We rent equipment to hotels, and they keep asking for a robot that takes room service, parcels and towels up to the guests. I want our own hotel delivery robot with its charging dock, 1,000 sets a year. It needs two closed bays, each for 10 kg and for a box 260 wide, 320 deep and 190 high. A guest must only get at his own bay. If a 1.5 litre bottle bursts, the mess stays in the bay and wipes out. Add a touchscreen and a stop button.

It shares small lifts with people, so no more than 500 wide, 560 deep and 1,100 high, and under 65 kg empty so two of us can load it in a van. It should do 1 m/s fully loaded, climb and hold on 1 in 10 ramps, cross 5 mm lift sills, and never go down a staircase. Our fleet is 24 V. Plan on 60 W average and 8 hours' running, then full again in 9 hours on the dock. The dock stands against the wall over a skirting board 12 thick and 125 high, sticks out 150 at most and plugs into a GB 1002 socket.

Our units get hard use: trolleys hit them, children play with the doors, nobody reads instructions. Doors open within 4 seconds and never press a hand with more than 100 N. If the robot dies in a corridor, one person must be able to wheel it away without tools. Scuffed outside parts have to be replaceable one at a time. Aim for a factory cost under 20,000 yuan with the dock.

**Design reasoning**

**What the ramp and the lift ask for**

I estimate 58 kg empty, so 78 kg or 765 N with both bays full. A 1 in 10 ramp pulls back with 765 × 0.1 = 76 N. I allow another 15 N for rolling, which makes 91 N, or 91 / 2 × 0.07 = 3.2 N m at each of two 140 mm wheels. Geared motors with belts or chains would do it, but they take width beside the battery and need adjusting. I buy 5.5 inch hub motors instead: 5 N m rated, 10 N m peak, 164 rpm, which is 1.2 m/s. Each has a spring-applied 6 N m brake. Together the brakes hold 12 / 0.07 = 171 N without current.

**Keeping the driven wheels on the floor**

Two driven wheels in the middle let the robot turn on the spot in a lift, with castors at the corners against tipping. On a rigid chassis this fails at the foot of a ramp. By the time the drive wheels get there, the front castors, which trail to 149 mm ahead of them, have climbed 149 × 0.1 = 15 mm, and the drive wheels hang about 8 mm in the air.

So each drive wheel shares a rocker with a front castor, pivoted 80 mm ahead of the wheel and free to swing 6 degrees each way. The rockers are milled from 6061 bar and turn in plastic bushes on one 16 mm stainless axle. Hard polyurethane buffers end the swing. The price is grip: with the weight centred, the tyres carry only 91 / 251 = 36% of it, reckoned at the castors' swivels, and nearer a third driving forward, when the castors trail. A damper in a spring preloaded to 48 N stands just clear of each rocker's front end and checks nodding. A stiffer spring would take more load off the tyres.

**Doors that stay out of the corridor**

A hinged door as wide as the body would sweep about 400 mm into the corridor, and a trolley would soon tear it off. I slide both doors upright instead. The upper one goes down 270 mm, and the lower one goes up 290 mm behind it, its skin set 15 mm further in. Each open door covers the other bay, so a guest reaches only his own. It also means that staff load one bay at a time.

The upper door with its steel hoop and carriages weighs about 2.2 kg, or 21 N. A worm gear motor gives 0.65 N m on a pulley of 9.55 mm pitch radius, which is 68 N; its driver is limited to 50 N. One cross shaft drives a belt on each side, so the door can't rack on its two rails. The worm locks the door without current, and a knob under the cap winds it by hand. A hand caught as the current fails needs a release within reach, which must be added. At 90 mm/s the longer stroke takes 3.2 s.

A door reverses at 20 N above its normal force, and ten light beams watch each bay's mouth. The open upper door stops 26 mm above the sill, so it can't trap a finger there.

**Bays that hold a spill**

Each bay is a one-piece ABS tub, 299 by 239 mm inside at the mouth, with 0.6 degrees of draft. A 40 mm lip cemented across the mouth makes the floor a tray: 295 × 364 × 38 mm mean depth is 4.1 litres on the level. The ramp sets its height: at 1 in 10 it holds 40² / (2 × 0.11) × 295, or 2.1 litres, the floor's draft included, where a 20 mm lip would hold about 0.5. Above it 239 - 40 = 199 mm stay open, which passes the 190 mm box; the open upper door's edge lies 13 mm lower.

**A light frame on a low steel base**

The chassis is 4 mm steel, bent so that its floor lies low between the wheels and its shelves sit over the castors. Above it come a 6 mm aluminium top plate for the electronics, a 6 mm bay deck, four aluminium uprights 636 mm long, and a middle deck and roof of 2 mm aluminium. The mass limit settles this: in steel of the same thickness, the bay deck and top plate alone would add about 11 kg and break 65 kg.

**Energy and the dock**

Eight hours at 60 W is 480 Wh. Lead-acid at about 35 Wh/kg would weigh 14 kg. A 25.6 V, 20 Ah iron phosphate pack holds 512 Wh in 5 kg. It lies low at the rear and slides out once the rear skirt and a strap are off.

The dock holds a 29.2 V, 5 A charger. If the robot goes on drawing 60 W, some 2.7 A is left for the pack: 20 / 2.7 = 7.4 h. The contacts stay dead until the robot presses a switch in the contact unit. The dock's shells are flame-retardant ABS, because mains runs inside.

**Seeing people and stairs**

A lidar sits in a slot 31 mm high across the front skirt. It sees about 200 degrees; a second one would close the circle, but the cost aim speaks against it, so a rear camera watches the way back. A depth camera tilted down 15 degrees looks for missing floor ahead, with four cliff sensors at the chassis corners for turning. From 1.2 m/s at 1.5 m/s² the robot stops in 0.48 m, about 0.7 m with delay. That needs a friction of 78 × 1.5 / (765 / 3) = 0.46, and more because braking takes load off the tyres.

**Making 1,000 a year**

The visible covers are injection moulded. Thermoformed sheets have cheaper tools, but each would need trimming and glued-on bosses. The skirts, which trolleys hit, are PC-ABS; the rest is ABS. One side panel serves left and right, and one liner serves both bays, which saves two large tools.

Hidden sheet parts are laser-cut and bent without tooling. The exception is the cover bracket: 24 a robot make 24,000 a year, enough for a progressive die. The belt clamps are die-cast, since their teeth, at 2 mm pitch, would be slow to mill.

**Cables, assembly and repair**

A power trunk and a network cable climb behind the liners through grommets. Each wheel cable has a free bow before its clip, to take up the rocker's swing. The base is built first, then the upper frame with its rails, the door drives, liners, doors and covers; the battery and rear skirt go on last. The rear panel and two more screws free the cap for service.

A paddle in the rear panel, 685 mm above the floor, lifts both brakes by cable while it is pulled, so a dead robot rolls. Let go, and it brakes.

**Check against the brief**

- Size: met. 444 wide over the seam screws, 507 deep from stop button to charging bars, 1,000 high.
- Mass: met by estimate. The budget was 52 kg and my sum has grown to 58; to be weighed.
- Bays, box and privacy: met. The 10 kg load is to be tested.
- Screen: met. The 10.1 inch screen lies flat in the top.
- Stop button: missed. It sits 160 mm above the floor, where ISO 13850 recommends 0.6 to 1.7 m, and must move up.
- Spill: met by calculation at steady speed, with 4.1 litres on the level and 2.1 on a 1 in 10 ramp. Missed in braking: at 1.5 m/s² the lip holds 40² / (2 × 0.163) × 295, or 1.4 litres, less with goods in it. A mat that soaks it up must be added, then slopping tested.
- Speed: met, 1.2 m/s.
- Ramp: torque and brakes suffice. Starting at its foot needs a friction of about 0.4 by estimate; to be tested. A wet polished ramp is missed. That stays open: a pivot nearer the wheels, to load the tyres more, has to be worked out, or the buyer asked for anti-slip strips.
- 5 mm sill: to be tested. Starting against one needs still more grip, up to about 0.6.
- Stairs: to be tested, once the speed suits the slipperiest floor.
- 24 V: met. 60 W average and 8 hours: 8.5 h by calculation, to be tested. Computer, screen and released brakes use most of the 60 W, so it relies on time spent parked. A pack that has lost 7% falls short, so a larger one has to be chosen.
- Recharge in 9 hours: 7.4 by calculation, to be tested.
- Dock: met. 132 deep with its contacts pressed; the step in its back clears 14 by 142; GB 1002 plug.
- Doors: 3.2 s, met. Force is at most 50 + 21 = 71 N before inertia; to be tested.
- Moving a dead robot: met in layout; the pull is to be tested.
- Outside parts replaceable one at a time: met for the covers, which are screwed on, though some come off only in turn: the rear skirt before the front one, the cap and the rear panel before a side panel, the side panels before a door, and the upper door before the lower one. Met too for the light strips and the rear lamp's lens, once their skirt is off. Bonded in, they would change with it, so four screws hold each strip from behind, and the rear light board clamps the lens with its own two.
- Hard use: not shown; trolley blows and children on the doors are to be tested. About 58 × 9.81 × 0.17 = 97 N sideways at the top tips the robot, so it needs a wider stance or low ballast.
- Cost: not costed, which must be done before tools are ordered. Shared mouldings, untooled sheet metal, bought hub motors and the single lidar serve it.

Two more weak spots remain: there is no bumper, and the doors have no weather seals, so this stays an indoor machine. The first can hurt someone, and safe contact is missed: a contact strip that stops the wheels must run round both skirts, in the 28 mm left on each side and 53 in depth. Behind, it must be thinner than the 13 mm between the docked robot's skirt and the dock. Its give, its circuit and the speed near people have to be worked out together: at 1.5 m/s², 10 mm of give stop the robot only from √(2 × 1.5 × 0.01) = 0.17 m/s. Contact force and docking are then to be tested.

The model that follows doesn't have the contact strip or the other changes named above yet. Next:

1. Contact strip: draw and test it. No robot is released, and no skirt mould cut, before that.
2. Stop button, door release, spill mat, battery, stance and ramp grip: settle and draw them, also before release and tooling.

design.py (build123d, millimetres) builds the pieces and their assembly, and ends with product, the parts list, where each made piece names the folder of its shop programs. Its other words: bodies: what moves as one, the first standing still; joins: how the copies of a body hold; joints: a tree, each at 0 in the pose drawn; stops: copies that meet at the end of a range; couples: gears, screws, belts and cables; followers: pushed along until they touch; rolls: how it runs on the floor; springs: their two ends; cables: drawn only; order: each copy with the way it comes from, and how far; show: about six seconds of the product at work; along: threaded on before the wire is fixed; carries: the load of its use; yearly: how many are made in a year; spec: the ratings, loads, sizes and flows of such a product; drives: what moves each axis; tools: tool points with their payload. Part 1 of 5:

FILE: design.py
"""Hotel delivery robot with two bays behind sliding doors, standing at its charging dock."""

import math
from functools import cache

from build123d import *


# Covers. The robot's origin is on the floor between its drive wheels, and its front is -y.
WALL = 3
DRAFT = 0.6  # degrees
SLOPE = math.tan(math.radians(DRAFT))
HALF_W, HALF_D, CORNER_R = 205, 250, 75
CORNER_Y = HALF_D - CORNER_R
SEAM = 1
ROOT_R, BOSS_ROOT_R = WALL / 2, 0.8  # of the inside corners between walls, and round a boss
SHUT_OFF = 4  # degrees by which an edge leans where the halves of its mould meet
SHUT_SLOPE = math.tan(math.radians(SHUT_OFF))
SMALL_BOSS, LARGE_BOSS, INSERT_BOSS, INSERT_L = (6.5, 2.3), (9, 3.2), (16, 8), 8  # outside, hole
RIB, RIB_H = 2, 5
TONGUE, TONGUE_T, TONGUE_IN, TONGUE_W = 8, 2.2, 3.8, 200  # length, thickness, set back from the skin, width

# Skirts
SKIRT_Z, SKIRT_TOP = 30, 275
SHOULDER_Z = (227, 266)  # the barrel-shaped sides lean in between these heights
BARREL, WAIST = (134, 7.5), (129, DRAFT)  # corner's centre in x, and the angle at which the side leaves it
SLOT_Z, SLOT_BACK, RIM_BLEND = (223.5, 254.5), -128, 2
RECESS_Z, RECESS_SIDE, RECESS_BACK = (197, 233), (222, 33), (90, 190)
STOP_Z, STOP_MOUTH, STOP_FLOOR, STOP_DEPTH, STOP_BLEND = 160, 56, 44, 22, 4
STOP_HOLE = 16.2  # IEC 60947-5-1
SONAR_Z, SONAR_X, SONAR_D = 206, 14, 16
SONAR_BOSS_X, SONAR_Y = 31, -239
STRIP = [(80, 163), (200, 163), (205, 185), (92, 185)]  # x, z of the right light strip
LENS_RIM = 1.2
LED_STRIP, LED_START_X, LED_WRAP = (8, 16), 90, 68  # section, inner end, and degrees round the corner
LED_Z = (STRIP[0][1] + STRIP[2][1]) / 2
STRIP_EARS, STRIP_EAR, STRIP_BOSS_DZ = [(105, -241), (191, -209)], (9, 2), 19.5  # x, y of the right strip's screw bosses; width and thickness of its ears
CREASE_END, CREASE_W, CREASE_DEPTH, CHIN_DEPTH = (44, 116), 5, 1, 0.3
SPEAKER_Y, SPEAKER_Z, GRILLE_D, GRILLE_PITCH, GRILLE_HOLE = -155, 123, 48, 5.5, 2
SEAM_SEAT_D, SEAM_BRACKET_X, SEAM_SLOT, SEAM_SLOT_Y = 12, 218.2, (20, 2.5), -22
SHOULDER_SCREWS = {4: (6, 2.5, 10.5, 1.5), 6: (8, 2.2, 13, 3)}  # by thread: diameter and length of the shoulder, then of the head
SHOULDER_THREAD, SHOULDER_PLAY = 6, 0.4
SEAM_SEAT_X = SEAM_BRACKET_X + SHOULDER_SCREWS[4][1]
SKIRT_BOSS_X, SKIRT_BOSS_Y, SKIRT_PEG, SLOT_BOSS_AT, RECESS_SCREW_X = 32, 238, (5, 7), (110, -116), 60
SKIRT_BOSS_H = HALF_D - WALL - SKIRT_BOSS_Y
CAMERA, CAMERA_Z = (44, 14), 180
FRONT_CAMERA_AT, CAMERA_TILT, CAMERA_FOOT = (-202, 254.5), 15, (20, -218)  # it looks down through the scanner slot, from above the lidar's plane
CAMERA_NOTCH, CAMERA_LEAD_GAP = (38, -217, 242), (14, 12)  # half width, front and bottom of the notch in the slot's roof
GUIDE_AT, GUIDE_L, GUIDE_SLOT = (52, -175), 35, 9.6  # a screw head in the slot's floor on each side of the lidar
LAMP_WINDOW, LAMP_BOSS_H = (48, 20), 12
CONTACT_Z, CONTACT_FACE, CONTACT_DEPTH, CONTACT_BOSS_X = 135, (110, 56), 12, 63
BAR, BAR_PITCH, BAR_SCREWS, BAR_POST_X = (90, 12, 6), 28, 60, 39  # charging bars

# Body
DECK_Z, SILL_TOP, SILL_STEP = 276, 284, (0.6, 4)
DECK_T, SEAL_T, SEAL_GAP = 6, 3, 2
DECK_UNDER = DECK_Z - DECK_T
PANEL_TOP, BROW_Z, BROW_Y = 935, 955, (-231, -210)  # the upper door's edge steps down in each corner
PANEL_RIM = 6.5
PANEL_SCREW_DZ = 210
PANEL_GRID, PANEL_GRID_Y, PANEL_GRID_H, PANEL_RIBS = (150, 580), 65, 25, (-152, -58)  # deep ribs behind the door drives, low ones beside them
STAY_Y, STAY_W, STAY_FOOT, STAY_NECK, STAY_HOLE_X, GLIDE = -120, 44, 20, 14, 187, (20, 2)
REAR_SCREW_X = 100
RELEASE, RELEASE_EAR, RELEASE_SWING = (90, 60, 36), (60, -10, -14), 40  # the brakes' release handle
CAP_TOP, CAP_EDGE_R, CREST_Z, HUMP_X, HUMP_FOOT_X, HUMP_Y = 977, 4, 1000, 125, 192, 243
SCREEN_Y, SCREEN_Z, SCREEN_TILT, SCREEN_WINDOW = -47, 992, 2, (226, 140)
SCREEN_ACTIVE = (217, 135.6)  # 10.1 inch, 1280 x 800
SCREEN, SCREEN_PAD, SCREEN_PAD_X = (250, 160, 16), (58, 16), 94
GASKET_T, PAD_T, FOAM_FITTED = 1.5, 6, 0.7  # foam is squeezed by 30%
STRAP_X, SCREEN_STRAP_W, STRAPS = 138, 24, [(-97, 969), (3, 972.5)]  # y, z of the two straps under the screen
UPPER_DOOR_Z, LOWER_DOOR_Z = 580, 285.5
LOWER_DOOR_TOP, LOWER_DOOR_STEP = 660, (-186, 620)  # its ends step down, to pass under the roof
DOOR_FLANGE, DOOR_RIBS = 8, (-130, -50, 50, 130)  # the flanges blunt both edges of a door
LOWER_INSET, DOOR_GAP, DOOR_EDGE_R = 15, 1.5, 2
FINGER_GAP = 26  # left between the open upper door and the sill; ISO 13854 asks for 25
DOOR_BOSS_X, DOOR_BOSS_DZ, DOOR_BOSS_H = 110, 80, 6
BUFFER_AT, BUFFER_D, BUFFER_H, SILL_POST = (188, -163), 20, 25, (19, 23)
SILL_SCREWS, SILL_HOLE = [(60, -230), (165, -218)], 3.9  # the holes take up the moulding's shrinkage

# Bays
BAY_W, BAY_H, BAY_BACK, BAY_R, TUB_WALL, LINER_WALL = 305, 245, 150, 16, 2.9, 2.5
LINER_INSET, LINER_LIFT, MASK_END, MASK_H, MASK_ROOT_R, APRON_H = 30, 6, -185, 300, 1, 100
BAY_PITCH, MASK_SCREW, LINER_BOSS_X, LINER_BOSS_Y, BAY_LAMP_Z = 373, (90, 284), 110, 160, 210
BAY_PAD, BAY_PAD_Y, LINER_TOE, LINER_TOE_PITCH = (200, 180, 12), -20, (2, 14), 60
LIP_H, LIP_INSET, LIP_BACK, LIP_FLANGE, LIP_PLAY = 40, 30.5, -206, 2, 0.2
BARRIER, BARRIER_Y, BEAMS, BEAM_PITCH, BEAM_D = (260, 12, 8), -208, 10, 27, 5

# Chassis and suspension
PLATE, THICK, SHEET, THIN = 4, 3, 2, 1.5
M3_CLEAR, M4_CLEAR, M5_CLEAR, M6_CLEAR, M10_CLEAR = 3.4, 4.5, 5.5, 6.6, 11  # ISO 273
PITCHES = {3: 0.5, 4: 0.7, 5: 0.8, 6: 1, 10: 1.5, 12: 1, 16: 1}  # ISO 261
CLINCH_HOLE, STANDOFF_HOLE, GROMMET_HOLE, SMALL_GROMMET_HOLE = 5.4, 4.2, 25, 16  # the grommets pass an XH6 and an XH3 plug
TRAY_Z, TRAY_Y, SHELF_Y, SHELF_R, CHASSIS_X, EAR_X = 39, 94, 235, 48, 200, 214
WHEEL_D, WHEEL_W, WHEEL_X, WHEEL_WELL, WHEEL_WELL_X, EAR_L = 140, 45, 170, (98, 154), 147, 168
EAR_R, WHEEL_WELL_R, EDGE_BREAK = 10, 6, 0.5
AXLE_D, AXLE_FLATS, AXLE_SLOT, AXLE_END = 15, 12, 15.1, 69
CASTOR_AT, CASTOR_D, CASTOR_W, CASTOR_TREAD, CASTOR_TRAIL = (118, 171), 75, 62, 20, 22
CASTOR_H, CASTOR_STEM, CASTOR_HOLE = 96, 15, 60
SHELF_Z = CASTOR_H + PLATE
PIVOT_Y, PIVOT_Z, PIVOT_D, PIVOT_PLAY, END_PLAY, ROCK = -80, 128, 16, 0.05, 0.2, 6  # degrees each way; the foot of a 7 degree ramp takes 5
PIVOT_BLOCK, PIVOT_BLOCK_Y, PIVOT_SCREWS_Y = (20, 80), -100, (-110, -132)
CARRIER_W, CARRIER_H, CARRIER_LUG, CARRIER_FOOT, CARRIER_BEAM_Z = 30, 79, 50, 28, 110
CLAMP_T, CLAMP_GAP, CLAMP_SCREWS = 8, 0.3, (14, 30)
BUSH_D, BUSH_TIGHT, BUSH_L, BUSH_FLANGE, BUSH_RIM, BUSH_CHAMFER = 18, 0.1, 12, 24, 1, 0.4  # plastic bushes are sold oversize for an H7 hole
ROCKER_BUFFER, ROCKER_BUFFER_LEVER = (25, 30), 70  # hard buffers end the swing before the dampers bottom
STRUT_LEVER, STRUT_Z, STRUT_STROKE, STRUT_HOLE = 95, 144, 12, 12.5  # a damper in a preloaded spring stands just clear of each rocker's front end, against nodding
REBOUND_LEVER, REBOUND_IN = 45, 4.5  # a second damper rests on the rocker behind its pivot, part way in, and slows its return
DAMPER_D, DAMPER_L, DAMPER_ROD, DAMPER_STUD, DAMPER_NUT = 12, 50, 4, (3, 6), (14, 4)
SPRING_D, SPRING_WIRE, SPRING_COILS, SPRING_FREE = 21, 2, 6, 45  # 4 N/mm, 48 N as fitted
CAP_FOOT, CAP_SEAT, CAP_SPIGOT = (8, 2), 5, (16.5, 8)  # spring cap: diameters, and heights above its foot
PILLAR_D, PILLAR_L, END_THREAD, END_DRILL, ROD_CHAMFER = 16, 82, 14, 18, 0.8
LOWER_PILLAR_AT, UPPER_PILLARS = (150, 125), [(135, -100), (75, 150)]
TOP_PLATE_T, TOP_PLATE_Y, TOP_PLATE_NOTCH = 6, 205, (80, 104)
TOP_PLATE_Z = SHELF_Z + PILLAR_L
BASE_TOP = TOP_PLATE_Z + TOP_PLATE_T
SPRING_FITTED = TOP_PLATE_Z - STRUT_Z - CAP_SEAT
LEVER_R, LEVER_SWING, CONDUIT_LUG, CONDUIT_D, CONDUIT_BEND = 62, 8, (30, 4), 5, 50  # the brakes' release levers and their Bowden cables
CONDUIT_HOLES = {"top plate": (149, LEVER_R), "bay deck": (160, LEVER_R), "middle deck": (32, 225)}
PIVOT_L = 2 * (CASTOR_AT[0] + BUSH_RIM + END_PLAY) + CARRIER_W
PIVOT_BLOCK_X = CASTOR_AT[0] - BUSH_RIM - END_PLAY - (CARRIER_W + PIVOT_BLOCK[0]) / 2
CABLE_SLOT_AT, CABLE_SLOT, CABLE_SLOT_R = (122, 92), (20, 88), 6
HUB_CABLE_D, CLIP_AT, CLIP_HOLE, CLIP_T, WASHER_T = 6, (24, 76), 11, 1.2, 0.8
BRACKET_W, BRACKET_FOOT, BRACKET_H, FOOT_HOLE, UPRIGHT_HOLE = 24, 21, 34, 14, 26
BATTERY, BATTERY_Y, BATTERY_PAD = (190, 226, 74), 84, (100, 24)  # it slides out to the rear
BATTERY_PLUG, BATTERY_PLUG_AT, BATTERY_SOCKET = (44, 28, 22), (-62, 38), 8
TRAY_SCREWS, TRAY_SCREWS_Y, STRAP_W, STRAP_LIP = (120, 70), 66, 44, 24
TRAY_PLAY, TRAY_STOP_H, HOLD_PAD = 1.5, 58, (40, 20, 8)  # the pads fill 6 mm over the pack, and hold one that is 1.5 mm taller or lower
UNDERSIDE = TRAY_Z - PLATE
BATTERY_Z, BATTERY_BACK = SHELF_Z + SHEET, BATTERY_Y + BATTERY[1] / 2

# Electrics in the base
LIDAR_Y, LIDAR_D = -162, 58
LIDAR_SCREWS = (56, 44)
DRIVE_Y, DRIVE, DRIVE_SCREWS = -172, (150, 97, 31), (140, 60)
COMPUTER_Y, COMPUTER, COMPUTER_SCREWS = -60, (160, 90, 45), (176, 60)
USB_AT, USB_SHELL, USB_GRIP, USB_L = (58, 12), (12, 4.5, 9), (16, 8, 28), 38  # USB type A
FUSE_AT, CONTACTOR_AT, SWITCHGEAR_SCREWS = (-165, 165), (0, 50), 52
CLIFF_AT, CLIFF, CLIFF_SCREWS, CLIFF_HOLE = (180, 214), (16, 12, 12), 26, 8  # in the corners, 10 mm outside the castors' sweep
FAN_AT, FAN, FAN_SCREWS = (165, -52), 60, 50
BUTTON_AT, BUTTON_D, BUTTON_SCREWS = (193, -123), 16, (22, 42)  # just inside the skirt's rim
SPEAKER_X, SPEAKER, SPEAKER_SCREWS = 199, 40, 32
BOARD_T, BOARD_LIFT, BOARD_HOLE = 1.6, 8, 3.2
POWER_BOARD, POWER_HOLES, POWER_Y = (190, 110), (180, 100), 80
DOOR_BOARD, DOOR_HOLES, DOOR_BOARD_AT = (140, 90), (130, 80), (-65, 60)
LIGHT_BOARD, LIGHT_HOLE_X = (76, 48), 33
DOCK_BOARD, DOCK_HOLES = (80, 60), (70, 50)
SERIES = {"PH": (2, 3.9, 4.5, 6, 8), "XH": (2.5, 4.9, 5.75, 7, 9.8), "VH": (3.96, 5.84, 9.7, 9.7, 16.5)}  # JST: pitch, length past the pins, width, height, height with plug
PLUG_TIGHT = 0.04
VH_PIN_HOLE, VH_PEG_HOLE, VH_PEG_AT = 1.7, 1.45, (-1.5, 3.4)  # JST B2P- and B3P-VH-FB-B; the peg's place from pin 1
POWER_PLUGS = {  # keyed sockets: kind, place from the board's middle, turn; neighbours of one kind have the same pin-out and voltage
    "stop": ("XH4", 81, -43, 90), "right strip": ("XH2", 81, -30, 90), "front right cliff": ("XH3", 81, -18.5, 90), "button": ("VH2", 81, -5, 90),
    "drive": ("XH5", 81, 9.5, 90), "right brake": ("PH2", 81, 22.5, 90), "contactor": ("PH2", 81, 33, 90), "rear right cliff": ("XH3", 81, 44.5, 90),
    "sonar": ("XH4", -81, -43, 90), "left strip": ("XH2", -81, -30, 90), "front left cliff": ("XH3", -81, -18.5, 90), "left brake": ("PH2", -81, -7, 90),
    "battery bus": ("XH5", -81, 7, 90), "battery": ("VH3", -81, 28, -90), "rear left cliff": ("XH3", -81, 44.5, 90),
    "charge": ("VH2", -30, 47, 0), "rear light": ("XH2", 13, 48, 0), "trunk": ("XH6", 35, 43, 0),
    "computer": ("VH2", -45, -43, 0), "computer bus": ("XH5", -20, -43, 0), "fan": ("XH2", 30, -43, 0),
}
DOOR_PLUGS = {
    "lower motor": ("XH6", -26, -38, 0), "upper motor": ("XH6", 62, -15, 90), "trunk": ("XH6", 18, 38, 0), "router": ("XH2", -5, 38, 0), "screen": ("XH2", -30, 38, 0),
    "lower lamp": ("XH2", 38, 38, 0), "upper lamp": ("XH2", 52, 38, 0), "lower barrier": ("XH3", 62, 3, 90), "upper barrier": ("XH3", 62, 17, 90),
    "lower shut": ("XH3", 0, -38, 0), "lower open": ("XH3", 16, -38, 0), "upper open": ("XH3", 32, -38, 0), "upper shut": ("XH3", 48, -38, 0),
}
DOCK_PLUGS = {"charger": ("VH3", 30, 8, 90), "contacts": ("VH2", 30, -10, 90), "presence": ("PH2", -10, -23, 0), "lamp": ("XH2", -10, 23, 0), "supply lamp": ("XH2", -22, 23, 0)}
LIGHT_PLUGS = {"supply": ("XH2", 20, 17, 0)}  # seen from the board's back
ROUTER_AT, ROUTER, ROUTER_SCREWS = (-70, 200), (84, 60, 24), 98
TRUNK_AT, TRUNK_D, SWITCH_LEADS_AT = (54, 172), 15, [(181, -142), (160, -59)]

# Upper frame and door drives
POST_L, POST_X, POST_Y, POST_STEP_Y = 636, 156, (-134, -70), -100
ROOF_Z = DECK_Z + POST_L
ROOF_TOP = ROOF_Z + SHEET
POST_MID = DECK_Z + POST_L / 2
MID_DECK_Z = DECK_Z + BAY_PITCH
POST_ENDS, POST_DECK_Y = [(161, -129), (172, -75)], -104  # tapped holes
UPRIGHT, UPRIGHT_AT = 20, (166, 160)
FLANGE_H, FLANGE_W, FLANGE_HOLE = 26, 240, 15
MID_SCREW_DZ = MID_DECK_Z - FLANGE_HOLE - POST_MID
RAIL_L, RAIL_W, RAIL_H, RAIL_PITCH, RAIL_SINK = 420, 12, 8, 25, 4.5  # MGN12H
RAIL_STOP, RAIL_STOP_AT = (13, 3), 7 * RAIL_PITCH
CARRIAGE, CARRIAGE_H, CARRIAGE_HOLES = (45.4, 27), 13, 20  # MGN12H
HOOP_INSET = WALL + DOOR_BOSS_H
BUFFER_SPAN, HOOP_LEG_H, HOOP_WINDOW = 486, 60, (84, 124)
PULLEY_TEETH, BELT_PITCH, BELT_W, BELT_SPAN = 30, 2, 6, 626  # GT2
PITCH_R = PULLEY_TEETH * BELT_PITCH / (2 * math.pi)
BELT_BACK, BELT_LAND, BELT_TOOTH, BELT_SQUEEZE = 0.38, 0.25, 0.7, 0.15  # GT2
LUG_REACH, LUG_L, LUG_H, LUG_HOLE, LUG_PITCH, BELT_SCREWS, CLAMP_TEETH = 14, 15, 30, 9.5, 16, 12, 11
SHAFT_D, SHAFT_L, SHAFT_FLAT, SHAFT_END_FLAT, SHAFT_CHAMFER, SHAFT_H = 8, 376, 0.5, 34, 0.4, 15
SHAFT_Z = ROOF_TOP + SHAFT_H
IDLER_Z = SHAFT_Z - BELT_SPAN
IDLER_OFFSET, IDLER_FOOT_HOLE, IDLER_SCREWS = 7, 11.5, 34
PILLOW_X, PILLOW_SCREWS = 138, 42  # KP08
MOTOR_X, MOTOR_COLLAR, GEARBOX, MOTOR_HOLES, MOTOR_HOLE_Z, MOTOR_THREAD = 70, 9, (33, 58, 40), (-13, 35), 15, 6
SENSOR, SENSOR_DZ = (10, 10, 28), 8
SPACER_L, SPACER_STUDS, CAP_SPACERS, CAP_SLIDE = 50, {3: 6, 4: 6, 6: 8}, [(55, -202), (150, 200)], 12
DOORS = {  # inset of the skin, y of rail and cross shaft, way it opens and how far, side of its motor
    "lower": dict(inset=LOWER_INSET, rail_y=-119, shaft_y=-160, way=1, travel=290, motor_side=-1),
    "upper": dict(inset=0, rail_y=-85, shaft_y=-44, way=-1, travel=UPPER_DOOR_Z - SILL_TOP - FINGER_GAP, motor_side=1),
}
for door in DOORS.values():
    door["leg_x"] = HALF_W - door["inset"] - HOOP_INSET - THIN
    door["seat_x"] = door["leg_x"] - CARRIAGE_H
    door["belt_x"] = door["leg_x"] - LUG_REACH
    door["lug_y"] = door["shaft_y"] + door["way"] * (PITCH_R + BELT_BACK)
    door["z"] = POST_MID - door["way"] * door["travel"] / 2
    door["hoop_h"] = BUFFER_SPAN - door["travel"]
    door["motor_x"] = door["motor_side"] * MOTOR_X - GEARBOX[0] - MOTOR_COLLAR / 2
LOWER, UPPER = DOORS["lower"], DOORS["upper"]
BUFFER_Z = POST_MID - BUFFER_SPAN / 2 - BUFFER_H
RELEASE_Z = MID_DECK_Z + UPRIGHT_HOLE - RELEASE_EAR[1]
PANEL_MID = (DECK_Z + PANEL_TOP) / 2
MASK_Y, TUB_FRONT = LINER_INSET + LINER_WALL - HALF_D, LINER_INSET - HALF_D - 1

# Dock, measured from the floor under the middle of its front
DOCK_Y, DOCK_W, DOCK_H, DOCK_R, DOCK_EDGE_R, DOCK_Z = 263, 440, 325, 25, 8, 5.3
DOCK_SEAM, DOCK_D, DOCK_STEP, DOCK_STEP_Z = 72, 124, 14, 142
INLET_Z, INLET_CUT = 42, (27.5, 20)  # IEC 60320 C14
DOCK_LAMPS, DOCK_LAMP_D, DOCK_LAMP_HOLE = (143, 123), 8, 8.2
DOCK_LAP, DOCK_LAP_PLAY, DOCK_DRAIN, DRIP_ROOF, REFLECTOR = 3, 0.7, 20, (270, 44), (100, 16)
DOCK_SCREWS = [(190, 300), (140, 36)]  # x, z
DOCK_PLATE, DOCK_PLATE_HOLES, DOCK_PLATE_Y = (320, 200), (300, 180), 96
CHARGER, CHARGER_HOLES, CHARGER_AT, DOCK_BOARD_AT = (159, 97, 30), (117, 77), (20, -35), (-85, 55)
DOCK_FEET, DOCK_FOOT_H = [(175, 22), (175, 100)], 6
DOCK_MID = DOCK_Z + DOCK_H / 2

X, Y, Z = Vector(1, 0, 0), Vector(0, 1, 0), Vector(0, 0, 1)
SIDES = (1, -1)
ON = (Align.CENTER, Align.CENTER, Align.MIN)
UNDER = (Align.CENTER, Align.CENTER, Align.MAX)


def at(point, way=Z, across=None):
    """A place at point, with its z along way and its x along across."""
    return Plane(origin=point, x_dir=across or (Y if abs(way.X) > 0.9 else X), z_dir=way).location


def pair(*points):
    """Each point and its mirror image on the left."""
    return [(side * x, *rest) for x, *rest in points for side in SIDES]


def corners(pitch, centre=(0, 0)):
    return [(centre[0] + i * pitch[0] / 2, centre[1] + j * pitch[1] / 2) for j in SIDES for i in SIDES]


def four(point):
    return corners((2 * point[0], 2 * point[1]))


SCREEN_SEAT = Pos(0, SCREEN_Y, SCREEN_Z) * Rot(SCREEN_TILT, 0, 0)
FRONT_CAMERA_SEAT = at((0, *FRONT_CAMERA_AT), -Y) * Rot(CAMERA_TILT, 0, 0)


# ---------------------------------------------------------------- features of mouldings


def across_x(points, half=300):
    """A prism along x through points (y, z)."""
    with BuildPart() as prism:
        with BuildSketch(Plane.YZ):
            Polygon(*points, align=None)
        extrude(amount=half, both=True)
    return prism.part


@cache
def boss(size, height, sunk=0):
    """A drafted screw boss with its face on z = 0, standing on a wall at z = -height; and its hole."""
    outside, hole = size
    with BuildPart() as post:
        Cone(outside / 2 + (height + 1) * SLOPE, outside / 2, height + 1, align=UNDER)
    with BuildPart() as pin:
        with BuildSketch():
            Circle(hole / 2)
        extrude(amount=-height - sunk, taper=0.5 if height + sunk > 10 else 0)
    return post.part, pin.part


def add_bosses(places, size, height, sunk=0):
    post, pin = boss(size, height, sunk)
    add([place * post for place in places])
    add([place * pin for place in places], mode=Mode.SUBTRACT)


@cache
def window(size, depth, radius=4, taper=2):
    """A tapered plug with rounded corners, from z = 0 down."""
    with BuildPart() as plug:
        with BuildSketch(Plane(origin=(0, 0, 0), x_dir=X, z_dir=-Z)):
            RectangleRounded(*size, radius)
        extrude(amount=depth, taper=taper)
    return plug.part


@cache
def column(inset, z0, z1):
    """The body's outline, set in by inset, between two heights."""
    with BuildPart() as body:
        with BuildSketch(Plane.XY.offset(z0)):
            RectangleRounded(2 * (HALF_W - inset), 2 * (HALF_D - inset), CORNER_R - inset)
        extrude(amount=z1 - z0)
    return body.part


@cache
def wrap(inset, thickness, z0, z1, end):
    """A wall across the front and round both corners, back to y = end."""
    with BuildPart() as wall:
        add(column(inset, z0, z1))
        add(column(inset + thickness, z0, z1), mode=Mode.SUBTRACT)
        split(bisect_by=Plane.XZ.offset(-end))
    return wall.part


def drafted_band(z0, z1):
    """What lies between two heights at the front, narrowing toward the rear by the draft."""
    rise = 100 * SLOPE
    reach = 100 if z1 - z0 > 2.5 * rise else 40 * (z1 - z0) / rise
    return across_x([(-HALF_D - 1, z0), (reach - HALF_D, z0 + reach * SLOPE), (reach - HALF_D, z1 - reach * SLOPE), (-HALF_D - 1, z1)])


def wrap_rib(inset, z, thickness=RIB, height=RIB_H, end=-CORNER_Y - 25):
    """A level rib behind a wrapped wall."""
    with BuildPart() as rib:
        add(wrap(inset + WALL - 1, height + 1, z - 2 * thickness, z + 2 * thickness, end))
        add(drafted_band(z - thickness / 2 - inset * SLOPE, z + thickness / 2 + inset * SLOPE), mode=Mode.INTERSECT)
    return rib.part


def wrap_flange(inset, edge, inward, end=-CORNER_Y - 25):
    """A drafted flange with a round root, along the lower (inward 1) or upper edge of a wrapped wall."""
    face, beyond = inset + WALL - HALF_D, edge + inward * 3 * WALL
    root, heights = edge + inward * WALL, sorted((edge, beyond))
    with BuildPart() as room:
        add(column(inset + WALL, *heights))
        split(bisect_by=Plane(origin=(0, face, root), z_dir=(0, SLOPE, inward)))
        fillet(room.faces().sort_by_distance((0, 0, edge))[0].edges(), ROOT_R)
    with BuildPart() as flange:
        add(wrap(inset + WALL - 1, DOOR_FLANGE + 1, *heights, end))
        split(bisect_by=Plane(origin=(0, face, edge), z_dir=(0, -SLOPE, inward)))
        add(room.part, mode=Mode.SUBTRACT)
    return flange.part


# ---------------------------------------------------------------- skirts


def skirt_plan(shape, inset, z):
    """The front half of the base's outline: flat front, round corners and bowed sides."""
    centre_x, angle = shape
    radius, lean = CORNER_R - inset, math.radians(angle)
    run = CORNER_Y + CORNER_R * math.sin(lean)
    widest = centre_x + CORNER_R * math.cos(lean) + run * math.tan(math.radians(angle + DRAFT) / 2) - inset
    with BuildSketch(Plane.XY.offset(z)) as plan:
        with BuildLine():
            Line((-centre_x, inset - HALF_D), (centre_x, inset - HALF_D))
            for side in SIDES:
                leaves = (side * (centre_x + radius * math.cos(lean)), -CORNER_Y - radius * math.sin(lean))
                RadiusArc((side * centre_x, inset - HALF_D), leaves, -side * radius)
                if angle > DRAFT:
                    TangentArc(leaves, (side * widest, 0), tangent=(side * math.sin(lean), math.cos(lean)))
                else:
                    Line(leaves, (side * widest, 0))
            Line((-widest, 0), (widest, 0))
        make_face()
    return plan.sketch


@cache
def skirt_body(inset):
    """Half of the base as a solid; an inner one runs past the open top and bottom."""
    past = 60 if inset else 0
    barrel, waist = skirt_plan(BARREL, inset, SHOULDER_Z[0]), skirt_plan(WAIST, inset, SHOULDER_Z[1])
    with BuildPart() as body:
        extrude(barrel, amount=SHOULDER_Z[0] - SKIRT_Z + past, dir=-Z)
        loft([barrel, waist], ruled=True)
        extrude(waist, amount=SKIRT_TOP - SHOULDER_Z[1] + past, dir=Z)
    return body.part


def pocket(heights, back, grow):
    """A drafted slot across a skirt, from its face back to y = back."""
    low, high = heights[0] - grow, heights[1] + grow
    mouth, floor = 10 * SLOPE, (HALF_D + back) * SLOPE
    return across_x([(-HALF_D - 10, low - mouth), (back, low + floor), (back, high - floor), (-HALF_D - 10, high + mouth)])


@cache
def front_skirt_body(inset):
    with BuildPart() as slot:  # for the scanner
        add(pocket(SLOT_Z, SLOT_BACK + inset, inset))
        fillet(slot.edges().filter_by(Axis.X).group_by(Axis.Y)[-1], ROOT_R + inset)
    with BuildPart() as body:
        add(skirt_body(inset))
        split(bisect_by=Plane.YZ)
        add(slot.part, mode=Mode.SUBTRACT)
        fillet(body.edges(Select.NEW).filter_by_position(Axis.X, 1, HALF_D), ROOT_R if inset else RIM_BLEND)
        mirror(about=Plane.YZ)
        with Locations(at((0, -HALF_D, STOP_Z), Y)):  # well of the stop button
            Cone(STOP_MOUTH / 2 + inset, STOP_FLOOR / 2 + 0.75 * inset, STOP_DEPTH + inset, align=ON, mode=Mode.SUBTRACT)
        for end, radius in ((0, STOP_BLEND - inset), (-1, STOP_BLEND + inset)):
            fillet(body.edges().filter_by(lambda edge: edge.is_closed).sort_by(Axis.Y)[end], radius)
    return body.part


@cache
def rear_skirt_body(inset):
    (side_x, side_y), (back_x, back_y) = RECESS_SIDE, RECESS_BACK
    run = (side_x - back_x) / (back_y - side_y)
    shift = inset * math.hypot(1, run)
    with BuildPart() as recess:
        add(pocket(RECESS_Z, -10, inset))
        with BuildSketch() as outline:
            wide, narrow = side_x + side_y * run - shift, back_x + inset * run - shift
            Polygon((wide, 0), (-wide, 0), (-narrow, inset - back_y), (narrow, inset - back_y), align=None)
            fillet(outline.vertices().group_by(Axis.Y)[0], ROOT_R + WALL - inset)
        extrude(amount=SKIRT_TOP, mode=Mode.SUBTRACT)
        fillet(recess.edges(Select.NEW).filter_by(Axis.Z, reverse=True), ROOT_R + inset)
    with BuildPart() as body:
        add(skirt_body(inset))
        add(recess.part, mode=Mode.SUBTRACT)
        fillet(body.edges(Select.NEW), ROOT_R if inset else RIM_BLEND)
    return body.part


SEAM_SCREWS = [at((side * SEAM_SEAT_X, 0, z + UPRIGHT_HOLE), X * side) for z in (TRAY_Z, BASE_TOP) for side in SIDES]
SKIRT_BOSSES = [at(point, Y) for point in pair((SKIRT_BOSS_X, -SKIRT_BOSS_Y, CASTOR_H - UPRIGHT_HOLE))]
STRIP_BOSSES = [at(point, Y) for way in SIDES for point in pair(*[(x, y, LED_Z + way * STRIP_BOSS_DZ) for x, y in STRIP_EARS])]


def skirt_shell(body):
    """A half skirt; the shoulder of each seam screw locates both halves, and its head holds them without squeezing."""
    with BuildPart() as shell:
        add(body(0))
        add(body(WALL), mode=Mode.SUBTRACT)
        split(bisect_by=Plane.XZ.offset(0.4 * SEAM))
        with Locations(*SEAM_SCREWS):
            Cylinder(SEAM_SEAT_D / 2, WALL, align=ON, mode=Mode.SUBTRACT)
            Cylinder((SHOULDER_SCREWS[4][0] + SHOULDER_PLAY) / 2, 3 * WALL, mode=Mode.SUBTRACT)
    return shell.part


@cache
def strip_prism(grow):
    """The outline of the right light strip, drawn back through the skirt's corner."""
    with BuildPart() as prism:
        for y, more in ((-HALF_D - 1, 0), (-CORNER_Y, (CORNER_R + 1) * SLOPE)):
            with BuildSketch(Plane.XZ.offset(-y)) as outline:
                (x0, z0), (x1, _), (x2, z1), (x3, _) = STRIP
                out = grow + more
                Polygon((x0 - 1.7 * out, z0 - out), (x1 + 0.8 * out - 0.6, z0 - out), (x2 + 1.3 * out - 0.6, z1 + out), (x3 - 0.6 * out, z1 + out), align=None)
                fillet(outline.vertices(), 2.5 + out)
        loft(ruled=True)
    return prism.part


def crease(side):
    """The fold that runs from a light strip down beside the stop button, and fades."""
    with BuildPart() as fold:
        for (x, z), depth in ((STRIP[0], CREASE_DEPTH), (CREASE_END, 0.1)):
            with BuildSketch(Plane.XY.offset(z)):
                Polygon((side * (x - 0.5), -HALF_D - 0.3), (side * (x + 0.5), depth - HALF_D), (side * (x + CREASE_W), -HALF_D - 0.3), align=None)
        loft(ruled=True)
    return fold.part


def slot_notch(x, front, half, radius, heights):
    """A notch with a rounded front, which widens on all sides toward the scanner slot's back."""
    back, (low, high) = SLOT_BACK + 2 * WALL, heights
    flare = (back - front) * SHUT_SLOPE
    nose = half - radius * math.tan(math.radians(SHUT_OFF / 2))
    with BuildPart() as notch:
        with BuildSketch() as outline:
            Polygon((x + nose, front), (x + nose + flare, back), (x - nose - flare, back), (x - nose, front), align=None)
            fillet(outline.vertices().group_by(Axis.Y)[0], radius)
        extrude(amount=SKIRT_TOP)
        add(across_x([(front, low), (back, low - flare), (back, high + flare), (front, high)]), mode=Mode.INTERSECT)
    return notch.part


@cache
def slot_notches():
    """Open toward the rear, so that the skirt slides on round the lidar, its two guides and the front camera"""
    low, high, lidar_r = SLOT_Z[0] - 2 * WALL, SLOT_Z[1] + 2 * WALL, LIDAR_D / 2 + 2
    half, front, bottom = CAMERA_NOTCH
    with BuildPart() as notches:
        add(slot_notch(0, LIDAR_Y - lidar_r, lidar_r, lidar_r, (low, bottom)))
        add([slot_notch(x, y - GUIDE_SLOT / 2, GUIDE_SLOT / 2, GUIDE_SLOT / 2, (low, SLOT_Z[0] + 1)) for x, y in pair(GUIDE_AT)])
        add(slot_notch(0, front, half, 4, (bottom, high)))
    return notches.part


def make_front_skirt():
    with BuildPart() as inside:  # the bosses of the light strips
        add([place * boss(SMALL_BOSS, 18)[0] for place in STRIP_BOSSES])
        add(skirt_body(WALL / 2), mode=Mode.INTERSECT)
    grid = [(GRILLE_PITCH * (i + j % 2 / 2), GRILLE_PITCH * j * math.sin(math.radians(60))) for i in range(-5, 6) for j in range(-5, 6)]
    with BuildPart() as skirt:
        add(skirt_shell(front_skirt_body))
        add(slot_notches(), mode=Mode.SUBTRACT)
        add(strip_prism(0), mode=Mode.SUBTRACT)
        mirror(strip_prism(0), about=Plane.YZ, mode=Mode.SUBTRACT)
        add([crease(side) for side in SIDES], mode=Mode.SUBTRACT)
        half, z = CREASE_END  # a faint fold joins both creases under the stop button
        add(across_x([(-HALF_D - 0.3, z + CREASE_W), (CHIN_DEPTH - HALF_D, z + 1), (-HALF_D - 0.3, z - 1)], half + 2), mode=Mode.SUBTRACT)
        with Locations(at((0, STOP_DEPTH - HALF_D, STOP_Z), Y)):
            Cylinder(STOP_HOLE / 2, 3 * WALL, mode=Mode.SUBTRACT)
        with Locations(*[at(point, Y) for point in pair((SONAR_X, -HALF_D, SONAR_Z))]):
            Cylinder(SONAR_D / 2, 3 * WALL, mode=Mode.SUBTRACT)
        with Locations(*[at((HALF_W - 5, SPEAKER_Y + u, SPEAKER_Z + v), X) for u, v in grid if math.hypot(u, v) < GRILLE_D / 2]):
            Cylinder(GRILLE_HOLE / 2, 20, align=ON, mode=Mode.SUBTRACT)
        add_bosses([at(point, Y) for point in pair((SONAR_BOSS_X, SONAR_Y, SONAR_Z))], SMALL_BOSS, HALF_D - WALL + SONAR_Y)
        add(inside.part)
        add([place * boss(SMALL_BOSS, 6, 1)[1] for place in STRIP_BOSSES], mode=Mode.SUBTRACT)
        with BuildSketch(Plane.YZ):  # slots ahead of the seam screws
            with Locations(*[(SEAM_SLOT_Y, screw.position.Z) for screw in SEAM_SCREWS[::2]]):
                SlotOverall(*SEAM_SLOT)
        extrude(amount=HALF_D, both=True, mode=Mode.SUBTRACT)
        add_bosses([at(point, Y) for point in pair((*SLOT_BOSS_AT, DECK_UNDER - UPRIGHT_HOLE))], LARGE_BOSS, SLOT_BOSS_AT[1] - SLOT_BACK - WALL, sunk=1)
        with Locations(*[place * Pos(0, 0, -SKIRT_BOSS_H) for place in SKIRT_BOSSES]):  # pegs enter the brackets under the chassis, and crossed ribs seat on them
            Cone(SKIRT_PEG[0] / 2 + 0.6, SKIRT_PEG[0] / 2 - 0.5, SKIRT_BOSS_H + SKIRT_PEG[1], align=ON)
            with Locations(Rot(180, 0, 0), Rot(180, 0, 90)):
                add(window((FOOT_HOLE, RIB), SKIRT_BOSS_H, 0.5, DRAFT))
    return skirt.part


def make_rear_skirt():
    """Built facing -y, like the front one."""
    lamp_y, lamp_z = -RECESS_BACK[1], sum(RECESS_Z) / 2
    with BuildPart() as skirt:
        add(skirt_shell(rear_skirt_body))
        with Locations(at((0, lamp_y + WALL, lamp_z), Y)):
            add(window(LAMP_WINDOW, WALL + 1), mode=Mode.SUBTRACT)
        with Locations(at((0, WALL - HALF_D, CONTACT_Z), Y)):
            add(window((CONTACT_FACE[0] + 0.4, CONTACT_FACE[1] + 0.4), WALL + 1), mode=Mode.SUBTRACT)
        add_bosses([at(point, Y) for point in pair((LIGHT_HOLE_X, lamp_y + WALL + LAMP_BOSS_H, lamp_z))], SMALL_BOSS, LAMP_BOSS_H)
        add_bosses([at(point, Y) for point in pair((CONTACT_BOSS_X, CONTACT_DEPTH - HALF_D, CONTACT_Z))], LARGE_BOSS, CONTACT_DEPTH - WALL, sunk=1)
        with Locations(at((0, WALL - HALF_D, CAMERA_Z), Y)):
            add(window((CAMERA[0] + 0.6, CAMERA[1] + 0.6), WALL + 1), mode=Mode.SUBTRACT)
        add_bosses([at(point, Y) for point in pair((SONAR_BOSS_X, SONAR_Y, CAMERA_Z))], SMALL_BOSS, HALF_D - WALL + SONAR_Y)
        with Locations(*SKIRT_BOSSES):
            add(boss(LARGE_BOSS, SKIRT_BOSS_H)[0])
        bores(SKIRT_BOSSES, M4_CLEAR, HALF_D - SKIRT_BOSS_Y)  # its four screws are driven from outside
        bores([at(point, -Y) for point in pair((RECESS_SCREW_X, lamp_y, BASE_TOP + UPRIGHT_HOLE))], M4_CLEAR, WALL)
    return skirt.part


def strip_ear(y, way):
    """The section (y, z) of an ear that steps back from a light strip's rim onto its screw boss"""
    back, tip = y + STRIP_EAR[1], STRIP_BOSS_DZ + 4
    lean = (back + HALF_D) * SLOPE
    section = [(y, tip), (back, tip), (back, 12 + lean), (-HALF_D, 12), (-HALF_D, 15 - lean), (y, 15)]
    return [(along, LED_Z + way * out) for along, out in section]


def make_right_light_strip():
    with BuildPart() as ears:
        add([Pos(x, 0, 0) * across_x(strip_ear(y, way), STRIP_EAR[0] / 2) for x, y in STRIP_EARS for way in SIDES])
        add(skirt_body(WALL + LENS_RIM / 2), mode=Mode.INTERSECT)
        bores([place * Pos(0, 0, STRIP_EAR[1]) for place in STRIP_BOSSES[::2]], M3_CLEAR, STRIP_EAR[1])
    with BuildPart() as rim:  # lies behind the skirt's wall
        add(skirt_body(WALL))
        add(strip_prism(3), mode=Mode.INTERSECT)
        split(bisect_by=Plane.XZ.offset(CORNER_Y + 15))
    with BuildPart() as lens:
        add(skirt_body(0))
        add(strip_prism(-0.2), mode=Mode.INTERSECT)
        split(bisect_by=Plane.XZ.offset(CORNER_Y + 15))
        add(rim.part)
        add(skirt_body(WALL + LENS_RIM), mode=Mode.SUBTRACT)
        add(ears.part)
    return lens.part


def make_left_light_strip():
    with BuildPart() as lens:
        mirror(make_right_light_strip(), about=Plane.YZ)
    return lens.part


def make_lamp_lens():
    """For the rear light and both bays; its rim lies on z = 0"""
    with BuildPart() as lens:
        add(window((LAMP_WINDOW[0] - 0.4, LAMP_WINDOW[1] - 0.4), LINER_WALL))
        with BuildSketch():
            RectangleRounded(LAMP_WINDOW[0] + 6, LAMP_WINDOW[1] + 6, 6)
        extrude(amount=LENS_RIM)
        with Locations((0, 0, LENS_RIM)):
            add(window((LAMP_WINDOW[0] - 3, LAMP_WINDOW[1] - 3), LINER_WALL, 2.7), mode=Mode.SUBTRACT)
        with Locations(*[at(point, -Z) for point in pair((LAMP_WINDOW[0] / 2 + 1, 0, LENS_RIM / 2))]):  # ribs on which the light board presses
            add(window((RIB, 12), LAMP_BOSS_H - LENS_RIM / 2, 0.5, DRAFT))
    return lens.part


def make_contact_block():
    """Carries the charging bars; its face lies on z = 0"""
    length, width = CONTACT_FACE
    with BuildPart() as block:
        with BuildSketch(Plane.XY.offset(-CONTACT_DEPTH)):
            RectangleRounded(2 * CONTACT_BOSS_X + 14, width + 6, 5)
            with Locations(*pair((CONTACT_BOSS_X, 0))):
                Circle(M4_CLEAR / 2, mode=Mode.SUBTRACT)
        extrude(amount=-WALL)
        with Locations(at((0, 0, -CONTACT_DEPTH), -Z)):
            add(window(CONTACT_FACE, CONTACT_DEPTH))
        fillet(block.edges(Select.LAST).group_by(Axis.Z)[0], ROOT_R)
        with Locations(at((0, 0, -CONTACT_DEPTH - WALL), -Z)):
            add(window((length - 5, width - 5), CONTACT_DEPTH, 2.5), mode=Mode.SUBTRACT)
        mouth, *_, floor = block.edges(Select.LAST).group_by(Axis.Z)
        fillet(mouth + floor, ROOT_R)
        with GridLocations(0, BAR_PITCH, 1, 2):
            Box(BAR[0] + 0.8, BAR[1] + 0.4, 1, align=UNDER, mode=Mode.SUBTRACT)
        with GridLocations(BAR_SCREWS, BAR_PITCH, 2, 2):
            Hole(M3_CLEAR / 2)
        with Locations(*[(BAR_POST_X, side * BAR_PITCH / 2) for side in SIDES]):
            Hole(3.75)  # a brass post joins each lead to its bar, metal on metal
    return block.part


# ---------------------------------------------------------------- sill, doors, panels, cap and liners


def make_sill():
    height, skin = SILL_TOP - DECK_Z, LINER_WALL
    posts = pair((*BUFFER_AT, DECK_Z))
    with BuildPart() as sill:
        for inset, rise in ((0, SILL_STEP[1]), (SILL_STEP[0], height)):
            with BuildSketch(Plane.XY.offset(DECK_Z)):
                RectangleRounded(2 * (HALF_W - inset), 2 * (HALF_D - inset), CORNER_R - inset)
            extrude(amount=rise, taper=2)
        fillet(sill.edges().group_by(Axis.Z)[-1], 2)
        with Locations(at((0, 0, DECK_Z), -Z)):
            add(window((2 * (HALF_W - skin), 2 * (HALF_D - skin)), height - skin, CORNER_R - skin), mode=Mode.SUBTRACT)
        add(column(LINER_INSET - SEAL_GAP, DECK_Z, SILL_TOP), mode=Mode.SUBTRACT)
        split(bisect_by=Plane.XZ.offset(CORNER_Y))
        with Locations(*pair((BUFFER_AT[0], -CORNER_Y, SILL_TOP))):
            Box(12, 4, skin, align=UNDER)
        with Locations(*[at(point, -Z) for point in posts]):  # hollow posts under the door buffers
            add(window(SILL_POST, BUFFER_Z - DECK_Z, 4, DRAFT))
            add(window((SILL_POST[0] - 2 * skin, SILL_POST[1] - 2 * skin), BUFFER_Z - DECK_Z - skin, 1.5, DRAFT), mode=Mode.SUBTRACT)
            Hole(M4_CLEAR / 2)
        with Locations(*[(x, y, DECK_Z) for x, y in pair(*SILL_SCREWS)]):  # sunk screw seats
            Cone(5.4, 5.6, height - 1, align=ON)
            Hole(SILL_HOLE / 2)
            with Locations((0, 0, skin)):
                Cone(3.4, 3.6, height - skin, align=ON, mode=Mode.SUBTRACT)
    return sill.part


def door_bosses(door):
    y = door["inset"] + HOOP_INSET - HALF_D
    return [at((x, y, door["z"] + dz), Y) for dz in (DOOR_BOSS_DZ, -DOOR_BOSS_DZ) for x in (-DOOR_BOSS_X, 0, DOOR_BOSS_X)]


def door_leaf(door, bottom, top):
    inset, end = door["inset"], -CORNER_Y - SEAM
    with BuildPart() as leaf:
        add(wrap(inset, WALL, bottom, top, end))
        fillet([edge for edge in leaf.edges().group_by(Axis.Z)[0] if edge.distance_to(column(inset + 1, bottom, top)) > 0.5], DOOR_EDGE_R)
        add(wrap_flange(inset, bottom, 1))
        for dz in DOOR_RIBS:
            add(wrap_rib(inset, door["z"] + dz))
        add_bosses(door_bosses(door), SMALL_BOSS, DOOR_BOSS_H, sunk=1)
    return leaf.part


def below_brow(lift):
    """All that lies under the joint between the cap and the upper door or panels."""
    high, low = BROW_Z + lift, PANEL_TOP + lift
    return across_x([(-300, 0), (300, 0), (300, low), (BROW_Y[1] + lift / 2, low), (BROW_Y[0] + lift / 2, high), (-300, high)])


def make_upper_door():
    with BuildPart() as leaf:
        add(door_leaf(UPPER, UPPER_DOOR_Z, CAP_TOP))
        add(wrap_flange(0, BROW_Z, -1, BROW_Y[0]))
        add(below_brow(0), mode=Mode.INTERSECT)
    return leaf.part


def lower_door_step():
    y, z = LOWER_DOOR_STEP
    return across_x([(y, z), (0, z + y * SLOPE), (0, CREST_Z), (y, CREST_Z)])


def make_lower_door():
    with BuildPart() as leaf:
        add(door_leaf(LOWER, LOWER_DOOR_Z, LOWER_DOOR_TOP))
        add(wrap_flange(LOWER_INSET, LOWER_DOOR_TOP, -1))  # bridges the gap to the upper bay's floor
        add(lower_door_step(), mode=Mode.SUBTRACT)
    return leaf.part


def tongue(edge, way):
    """The section (depth from the skin, z) of a lip that reaches behind the next cover"""
    back = TONGUE_IN + TONGUE_T
    return [(1, edge), (TONGUE_IN, edge), (TONGUE_IN, edge + way * (TONGUE - 1)), (TONGUE_IN + 1, edge + way * TONGUE), (back, edge + way * TONGUE), (back, edge - way), (1, edge - way * 5)]

def make_side_panel():
    """Built about the middle of its outer face, which looks along -y; the same on both sides."""
    length, height = 2 * (CORNER_Y - SEAM), PANEL_TOP - DECK_Z
    boss_depth = HALF_W - UPRIGHT_AT[0] - UPRIGHT_HOLE
    boss_x = UPRIGHT_AT[1] + UPRIGHT / 2 + THICK - FOOT_HOLE
    with BuildPart() as panel:
        with BuildSketch() as section:
            Polygon((-length / 2 + 0.2, 0), (length / 2 - 0.2, 0), (length / 2, PANEL_RIM), (-length / 2, PANEL_RIM), align=None)
            fillet(section.vertices().group_by(Axis.Y)[0], 1.5)
            Polygon((3 - length / 2, WALL), (length / 2 - 3, WALL), (length / 2 - 2.7, PANEL_RIM), (2.7 - length / 2, PANEL_RIM), align=None, mode=Mode.SUBTRACT)
            with Locations(*[(x, 0) for x in PANEL_RIBS]):
                Polygon((-RIB / 2, WALL), (RIB / 2, WALL), (0.8, PANEL_RIM), (-0.8, PANEL_RIM), align=None)
        extrude(amount=height / 2, both=True)
        for rib, counts in (((RIB, PANEL_GRID[1]), (4, 1)), ((PANEL_GRID[0], RIB), (1, 3))):
            with BuildSketch(Plane(at((PANEL_GRID_Y, WALL, 0), Y))):
                with GridLocations(PANEL_GRID[0] / 3, PANEL_GRID[1] / 3, *counts):
                    Rectangle(*rib)
            extrude(amount=PANEL_GRID_H, taper=DRAFT)
        for way in SIDES:
            add(across_x(tongue(way * height / 2, way), TONGUE_W / 2))
        add_bosses([at((boss_x, boss_depth, way * PANEL_SCREW_DZ), Y) for way in SIDES], LARGE_BOSS, boss_depth - WALL)
    return panel.part


REAR_SCREWS = pair((REAR_SCREW_X, MID_DECK_Z - FLANGE_HOLE), (REAR_SCREW_X, ROOF_TOP - FLANGE_HOLE), (REAR_SCREW_X, DECK_Z + UPRIGHT_HOLE))


def make_rear_panel():
    """Built facing -y, like the doors."""
    with BuildPart() as panel:
        add(wrap(0, WALL, DECK_Z, PANEL_TOP, -CORNER_Y - 0.2))
        for dz in (-270, -160, -60, 60, 160, 260):
            add(wrap_rib(0, PANEL_MID + dz))
        with Locations(*[at((x, -HALF_D, z), Y) for x, z in REAR_SCREWS]):
            Cylinder(M4_CLEAR / 2, 3 * WALL, mode=Mode.SUBTRACT)
        with Locations(at((0, WALL + RIB_H + 1 - HALF_D, RELEASE_Z), Y)):
            add(window((RELEASE[0] + 2 * SEAM, RELEASE[1] + 2 * SEAM), WALL + RIB_H + 2, 5), mode=Mode.SUBTRACT)
    return panel.part


@cache
def cap_body(inset):
    rise = CREST_Z - CAP_TOP
    radius = (HUMP_Y**2 + rise**2) / (2 * rise)
    crest, top = CREST_Z - inset, CAP_TOP - inset
    axis = Axis((0, 0, CREST_Z - radius), X)
    with BuildSketch(Plane.XZ) as section:
        with BuildLine():
            Line((-HUMP_X, crest), (HUMP_X, crest))
            for side in SIDES:
                SagittaArc((side * HUMP_X, crest), (side * HUMP_FOOT_X, top - 0.5), -side * 4)
            Line((-HUMP_FOOT_X, top - 0.5), (HUMP_FOOT_X, top - 0.5))
        make_face()
    with BuildPart() as hump:
        revolve(section.sketch.rotate(axis, -12), axis, 24)
        split(bisect_by=Plane.XY.offset(top - 0.2))
    with BuildPart() as body:
        with BuildSketch(Plane.XY.offset(PANEL_TOP)):
            RectangleRounded(2 * (HALF_W - inset), 2 * (HALF_D - inset), CORNER_R - inset)
        extrude(amount=top - PANEL_TOP, taper=DRAFT)
        fillet(body.edges().group_by(Axis.Z)[-1], CAP_EDGE_R - inset)
        add(hump.part)
    return body.part


def make_cap():
    spacer_top = ROOF_TOP + SPACER_L
    strap_bosses = [at(point, -Z) for y, z in STRAPS for point in pair((STRAP_X, y, z))]
    insert_bosses, (post, pin) = [at((x, y, spacer_top), -Z) for x, y in pair(*CAP_SPACERS)], boss(INSERT_BOSS, CREST_Z - spacer_top)
    with BuildPart() as insert_holes:
        add([place * pin for place in insert_bosses])
        add(cap_body(WALL), mode=Mode.INTERSECT)
    with BuildPart() as hollow:
        add(cap_body(WALL))
        with Locations(SCREEN_SEAT * Pos(0, 0, 8)):  # the screen's seat
            add(window((SCREEN_WINDOW[0] + 10, SCREEN_WINDOW[1] + 10), 8, 7, 12), mode=Mode.SUBTRACT)
        fillet(hollow.edges(Select.NEW), ROOT_R)
        add([place * post for place in insert_bosses], mode=Mode.SUBTRACT)  # the bosses of the spacers
        fillet(hollow.edges(Select.NEW), BOSS_ROOT_R)
    with BuildPart() as inside:  # the bosses of the screen's straps
        with Locations(*strap_bosses):
            add(boss(LARGE_BOSS, 28)[0])
        add(cap_body(WALL / 2), mode=Mode.INTERSECT)
    with BuildPart() as cap:
        add(cap_body(0))
        add(hollow.part, mode=Mode.SUBTRACT)
        add(below_brow(DOOR_GAP), mode=Mode.SUBTRACT)
        add(inside.part)
        with Locations(SCREEN_SEAT * Pos(0, 0, 10)):
            add(window((SCREEN_WINDOW[0] + 5, SCREEN_WINDOW[1] + 5), 11, 5, 14), mode=Mode.SUBTRACT)
        with Locations(*strap_bosses):
            add(boss(LARGE_BOSS, 18)[1], mode=Mode.SUBTRACT)
        add(insert_holes.part, mode=Mode.SUBTRACT)
    return cap.part


@cache
def tub(inset):
    """The bay as a solid, set in from the liner's outside; z = 0 is its deck."""
    with BuildPart() as body:
        with Locations(at((0, TUB_FRONT, LINER_LIFT + BAY_H / 2), -Y)):
            add(window((BAY_W - 2 * inset, BAY_H - 2 * inset), BAY_BACK - inset - TUB_FRONT, BAY_R - inset, DRAFT))
        fillet(body.edges().group_by(Axis.Y)[-1], ROOT_R + TUB_WALL - inset)
    return body.part


LINER_SPRUE = at((0, BAY_BACK - 1, LINER_LIFT + BAY_H / 2), Y)
BARRIER_SEAT = Pos(0, TUB_FRONT, LINER_LIFT + BAY_H) * Rot(-DRAFT, 0, 0) * Pos(0, BARRIER_Y - TUB_FRONT)  # its beams look down across the bay's mouth
BEAM_HOLES = [BARRIER_SEAT * Pos(BEAM_PITCH * (n - (BEAMS - 1) / 2), 0) for n in range(BEAMS)]


def make_bay_liner(drilled=True):
    """A tub with a curved mask that hides the door drives"""
    with BuildPart() as liner:
        add(tub(0))
        add(column(LINER_INSET + 1, 0, BAY_PITCH), mode=Mode.INTERSECT)
        add(wrap(LINER_INSET, LINER_WALL, 0, MASK_H, MASK_END))
        fillet(liner.edges(Select.NEW), MASK_ROOT_R)
        with BuildSketch():  # four toes stand on the deck
            with Locations((0, MASK_Y - 1 + LINER_TOE[1] / 2)), GridLocations(LINER_TOE_PITCH, 0, 4, 1):
                Trapezoid(*LINER_TOE, 90 - DRAFT)
        extrude(amount=LINER_LIFT + 1)
        add(tub(TUB_WALL), mode=Mode.SUBTRACT)
        with Locations(*[at((x, MASK_Y, z), Y) for x, z in pair(MASK_SCREW)]):
            Cylinder(M4_CLEAR / 2, 3 * WALL, mode=Mode.SUBTRACT)
        with Locations(at((0, BAY_BACK, BAY_LAMP_Z), Y)):
            add(window(LAMP_WINDOW, WALL + 1), mode=Mode.SUBTRACT)
        add_bosses([at(point, Y) for point in pair((LIGHT_HOLE_X, BAY_BACK + LAMP_BOSS_H, BAY_LAMP_Z))], SMALL_BOSS, LAMP_BOSS_H)
        add_bosses([at(point, Y) for point in pair((LINER_BOSS_X, LINER_BOSS_Y, UPRIGHT_HOLE))], LARGE_BOSS, LINER_BOSS_Y - BAY_BACK)
        with Locations(LINER_SPRUE):
            Cone(2.5, 2.75, LAMP_BOSS_H + 1, align=ON)
        if drilled:
            with Locations(*BEAM_HOLES):
                Cylinder(BEAM_D / 2, 3 * WALL, mode=Mode.SUBTRACT)
    return liner.part


def make_bay_lip():
    """A dam from wall to wall, cemented into the tub's mouth by its flange; it holds back 2 litres on a 1 in 10 ramp, and keeps the goods clear of the doors"""
    top = LINER_LIFT + TUB_WALL + LIP_H
    with BuildPart() as hollow:
        with Locations(at((0, LIP_BACK, LINER_LIFT + BAY_H / 2), Y)):
            inset = TUB_WALL + LIP_FLANGE
            add(window((BAY_W - 2 * inset, BAY_H - 2 * inset), LIP_BACK - TUB_FRONT, BAY_R - inset, 1))
        add(column(LIP_INSET + LINER_WALL, 0, BAY_H), mode=Mode.INTERSECT)
    with BuildPart() as lip:
        add(tub(TUB_WALL + LIP_PLAY))
        add(column(LIP_INSET, 0, BAY_H), mode=Mode.INTERSECT)
        add(across_x([(TUB_FRONT, 0), (LIP_BACK, 0), (LIP_BACK, top - (LIP_BACK - TUB_FRONT) * SLOPE), (TUB_FRONT, top)]), mode=Mode.INTERSECT)
        add(hollow.part, mode=Mode.SUBTRACT)
    return lip.part


# ---------------------------------------------------------------- dock shells


def dock_block(inset, face_y):
    """The dock's outline from its seam to one of its faces, drafted, with a round edge."""
    way = 1 if face_y > DOCK_SEAM else -1
    with BuildPart() as block:
        with BuildSketch(Plane(at((0, DOCK_SEAM, DOCK_MID), Y * way))):
            RectangleRounded(DOCK_W - 2 * inset, DOCK_H - 2 * inset, DOCK_R - inset)
        extrude(amount=abs(face_y - DOCK_SEAM) - inset, taper=DRAFT)
        fillet(block.edges().group_by(Axis.Y)[-1 if way > 0 else 0], DOCK_EDGE_R - inset)
    return block.part


@cache
def dock_back_body(inset):
    step_y, step_z = DOCK_D - DOCK_STEP - inset, DOCK_STEP_Z + inset
    with BuildPart() as step:  # clears a skirting board
        add(across_x([(step_y, 0), (step_y + 20, 0), (step_y + 20, step_z + 5), (step_y, step_z)]))
        fillet(step.edges().filter_by(Axis.X).sort_by_distance((0, step_y, step_z))[0], ROOT_R + inset)
    with BuildPart() as body:
        add(dock_block(inset, DOCK_D))
        add(step.part, mode=Mode.SUBTRACT)
        fillet(body.edges(Select.NEW), ROOT_R if inset else RIM_BLEND)
    return body.part


DOCK_BOSS_Y = WALL + 12
DOCK_LAMP_SEATS = [Pos(x, DOCK_SEAM, DOCK_Z + DOCK_H) for x in DOCK_LAMPS]


def dock_lap(play):
    """The tongue of the back shell, or with play its rebate in the front one; broken at the inlet and at a drain underneath"""
    inset = (WALL + DOCK_LAP_PLAY) / 2 - play
    with BuildPart() as lap:
        with BuildSketch(Plane(at((0, DOCK_SEAM + SEAM / 4, DOCK_MID), -Y))):
            RectangleRounded(DOCK_W - 2 * inset, DOCK_H - 2 * inset, DOCK_R - inset)
            RectangleRounded(DOCK_W - 2 * (WALL + play), DOCK_H - 2 * (WALL + play), DOCK_R - WALL - play, mode=Mode.SUBTRACT)
            with Locations((DOCK_W / 2, INLET_Z - DOCK_MID), (0, -DOCK_H / 2)):
                Rectangle(DOCK_DRAIN - 2 * play, INLET_CUT[1] + 6 - 2 * play, mode=Mode.SUBTRACT)
        extrude(amount=DOCK_LAP + play / 3)
    return lap.part


def dock_shell(outside, inside, way):
    with BuildPart() as shell:
        add(outside)
        add(inside, mode=Mode.SUBTRACT)
        split(bisect_by=Plane(at((0, DOCK_SEAM + way * SEAM / 4, 0), Y * way)))
        if way > 0:
            add(dock_lap(0))
        else:
            add(dock_lap(DOCK_LAP_PLAY), mode=Mode.SUBTRACT)
        with Locations(*DOCK_LAMP_SEATS):
            Cylinder(DOCK_LAMP_HOLE / 2, 3 * WALL, mode=Mode.SUBTRACT)
            Box(DOCK_LAMP_HOLE, DOCK_LAP, 3 * WALL, align=(Align.CENTER, Align.MAX if way > 0 else Align.MIN, Align.CENTER), mode=Mode.SUBTRACT)
    return shell.part
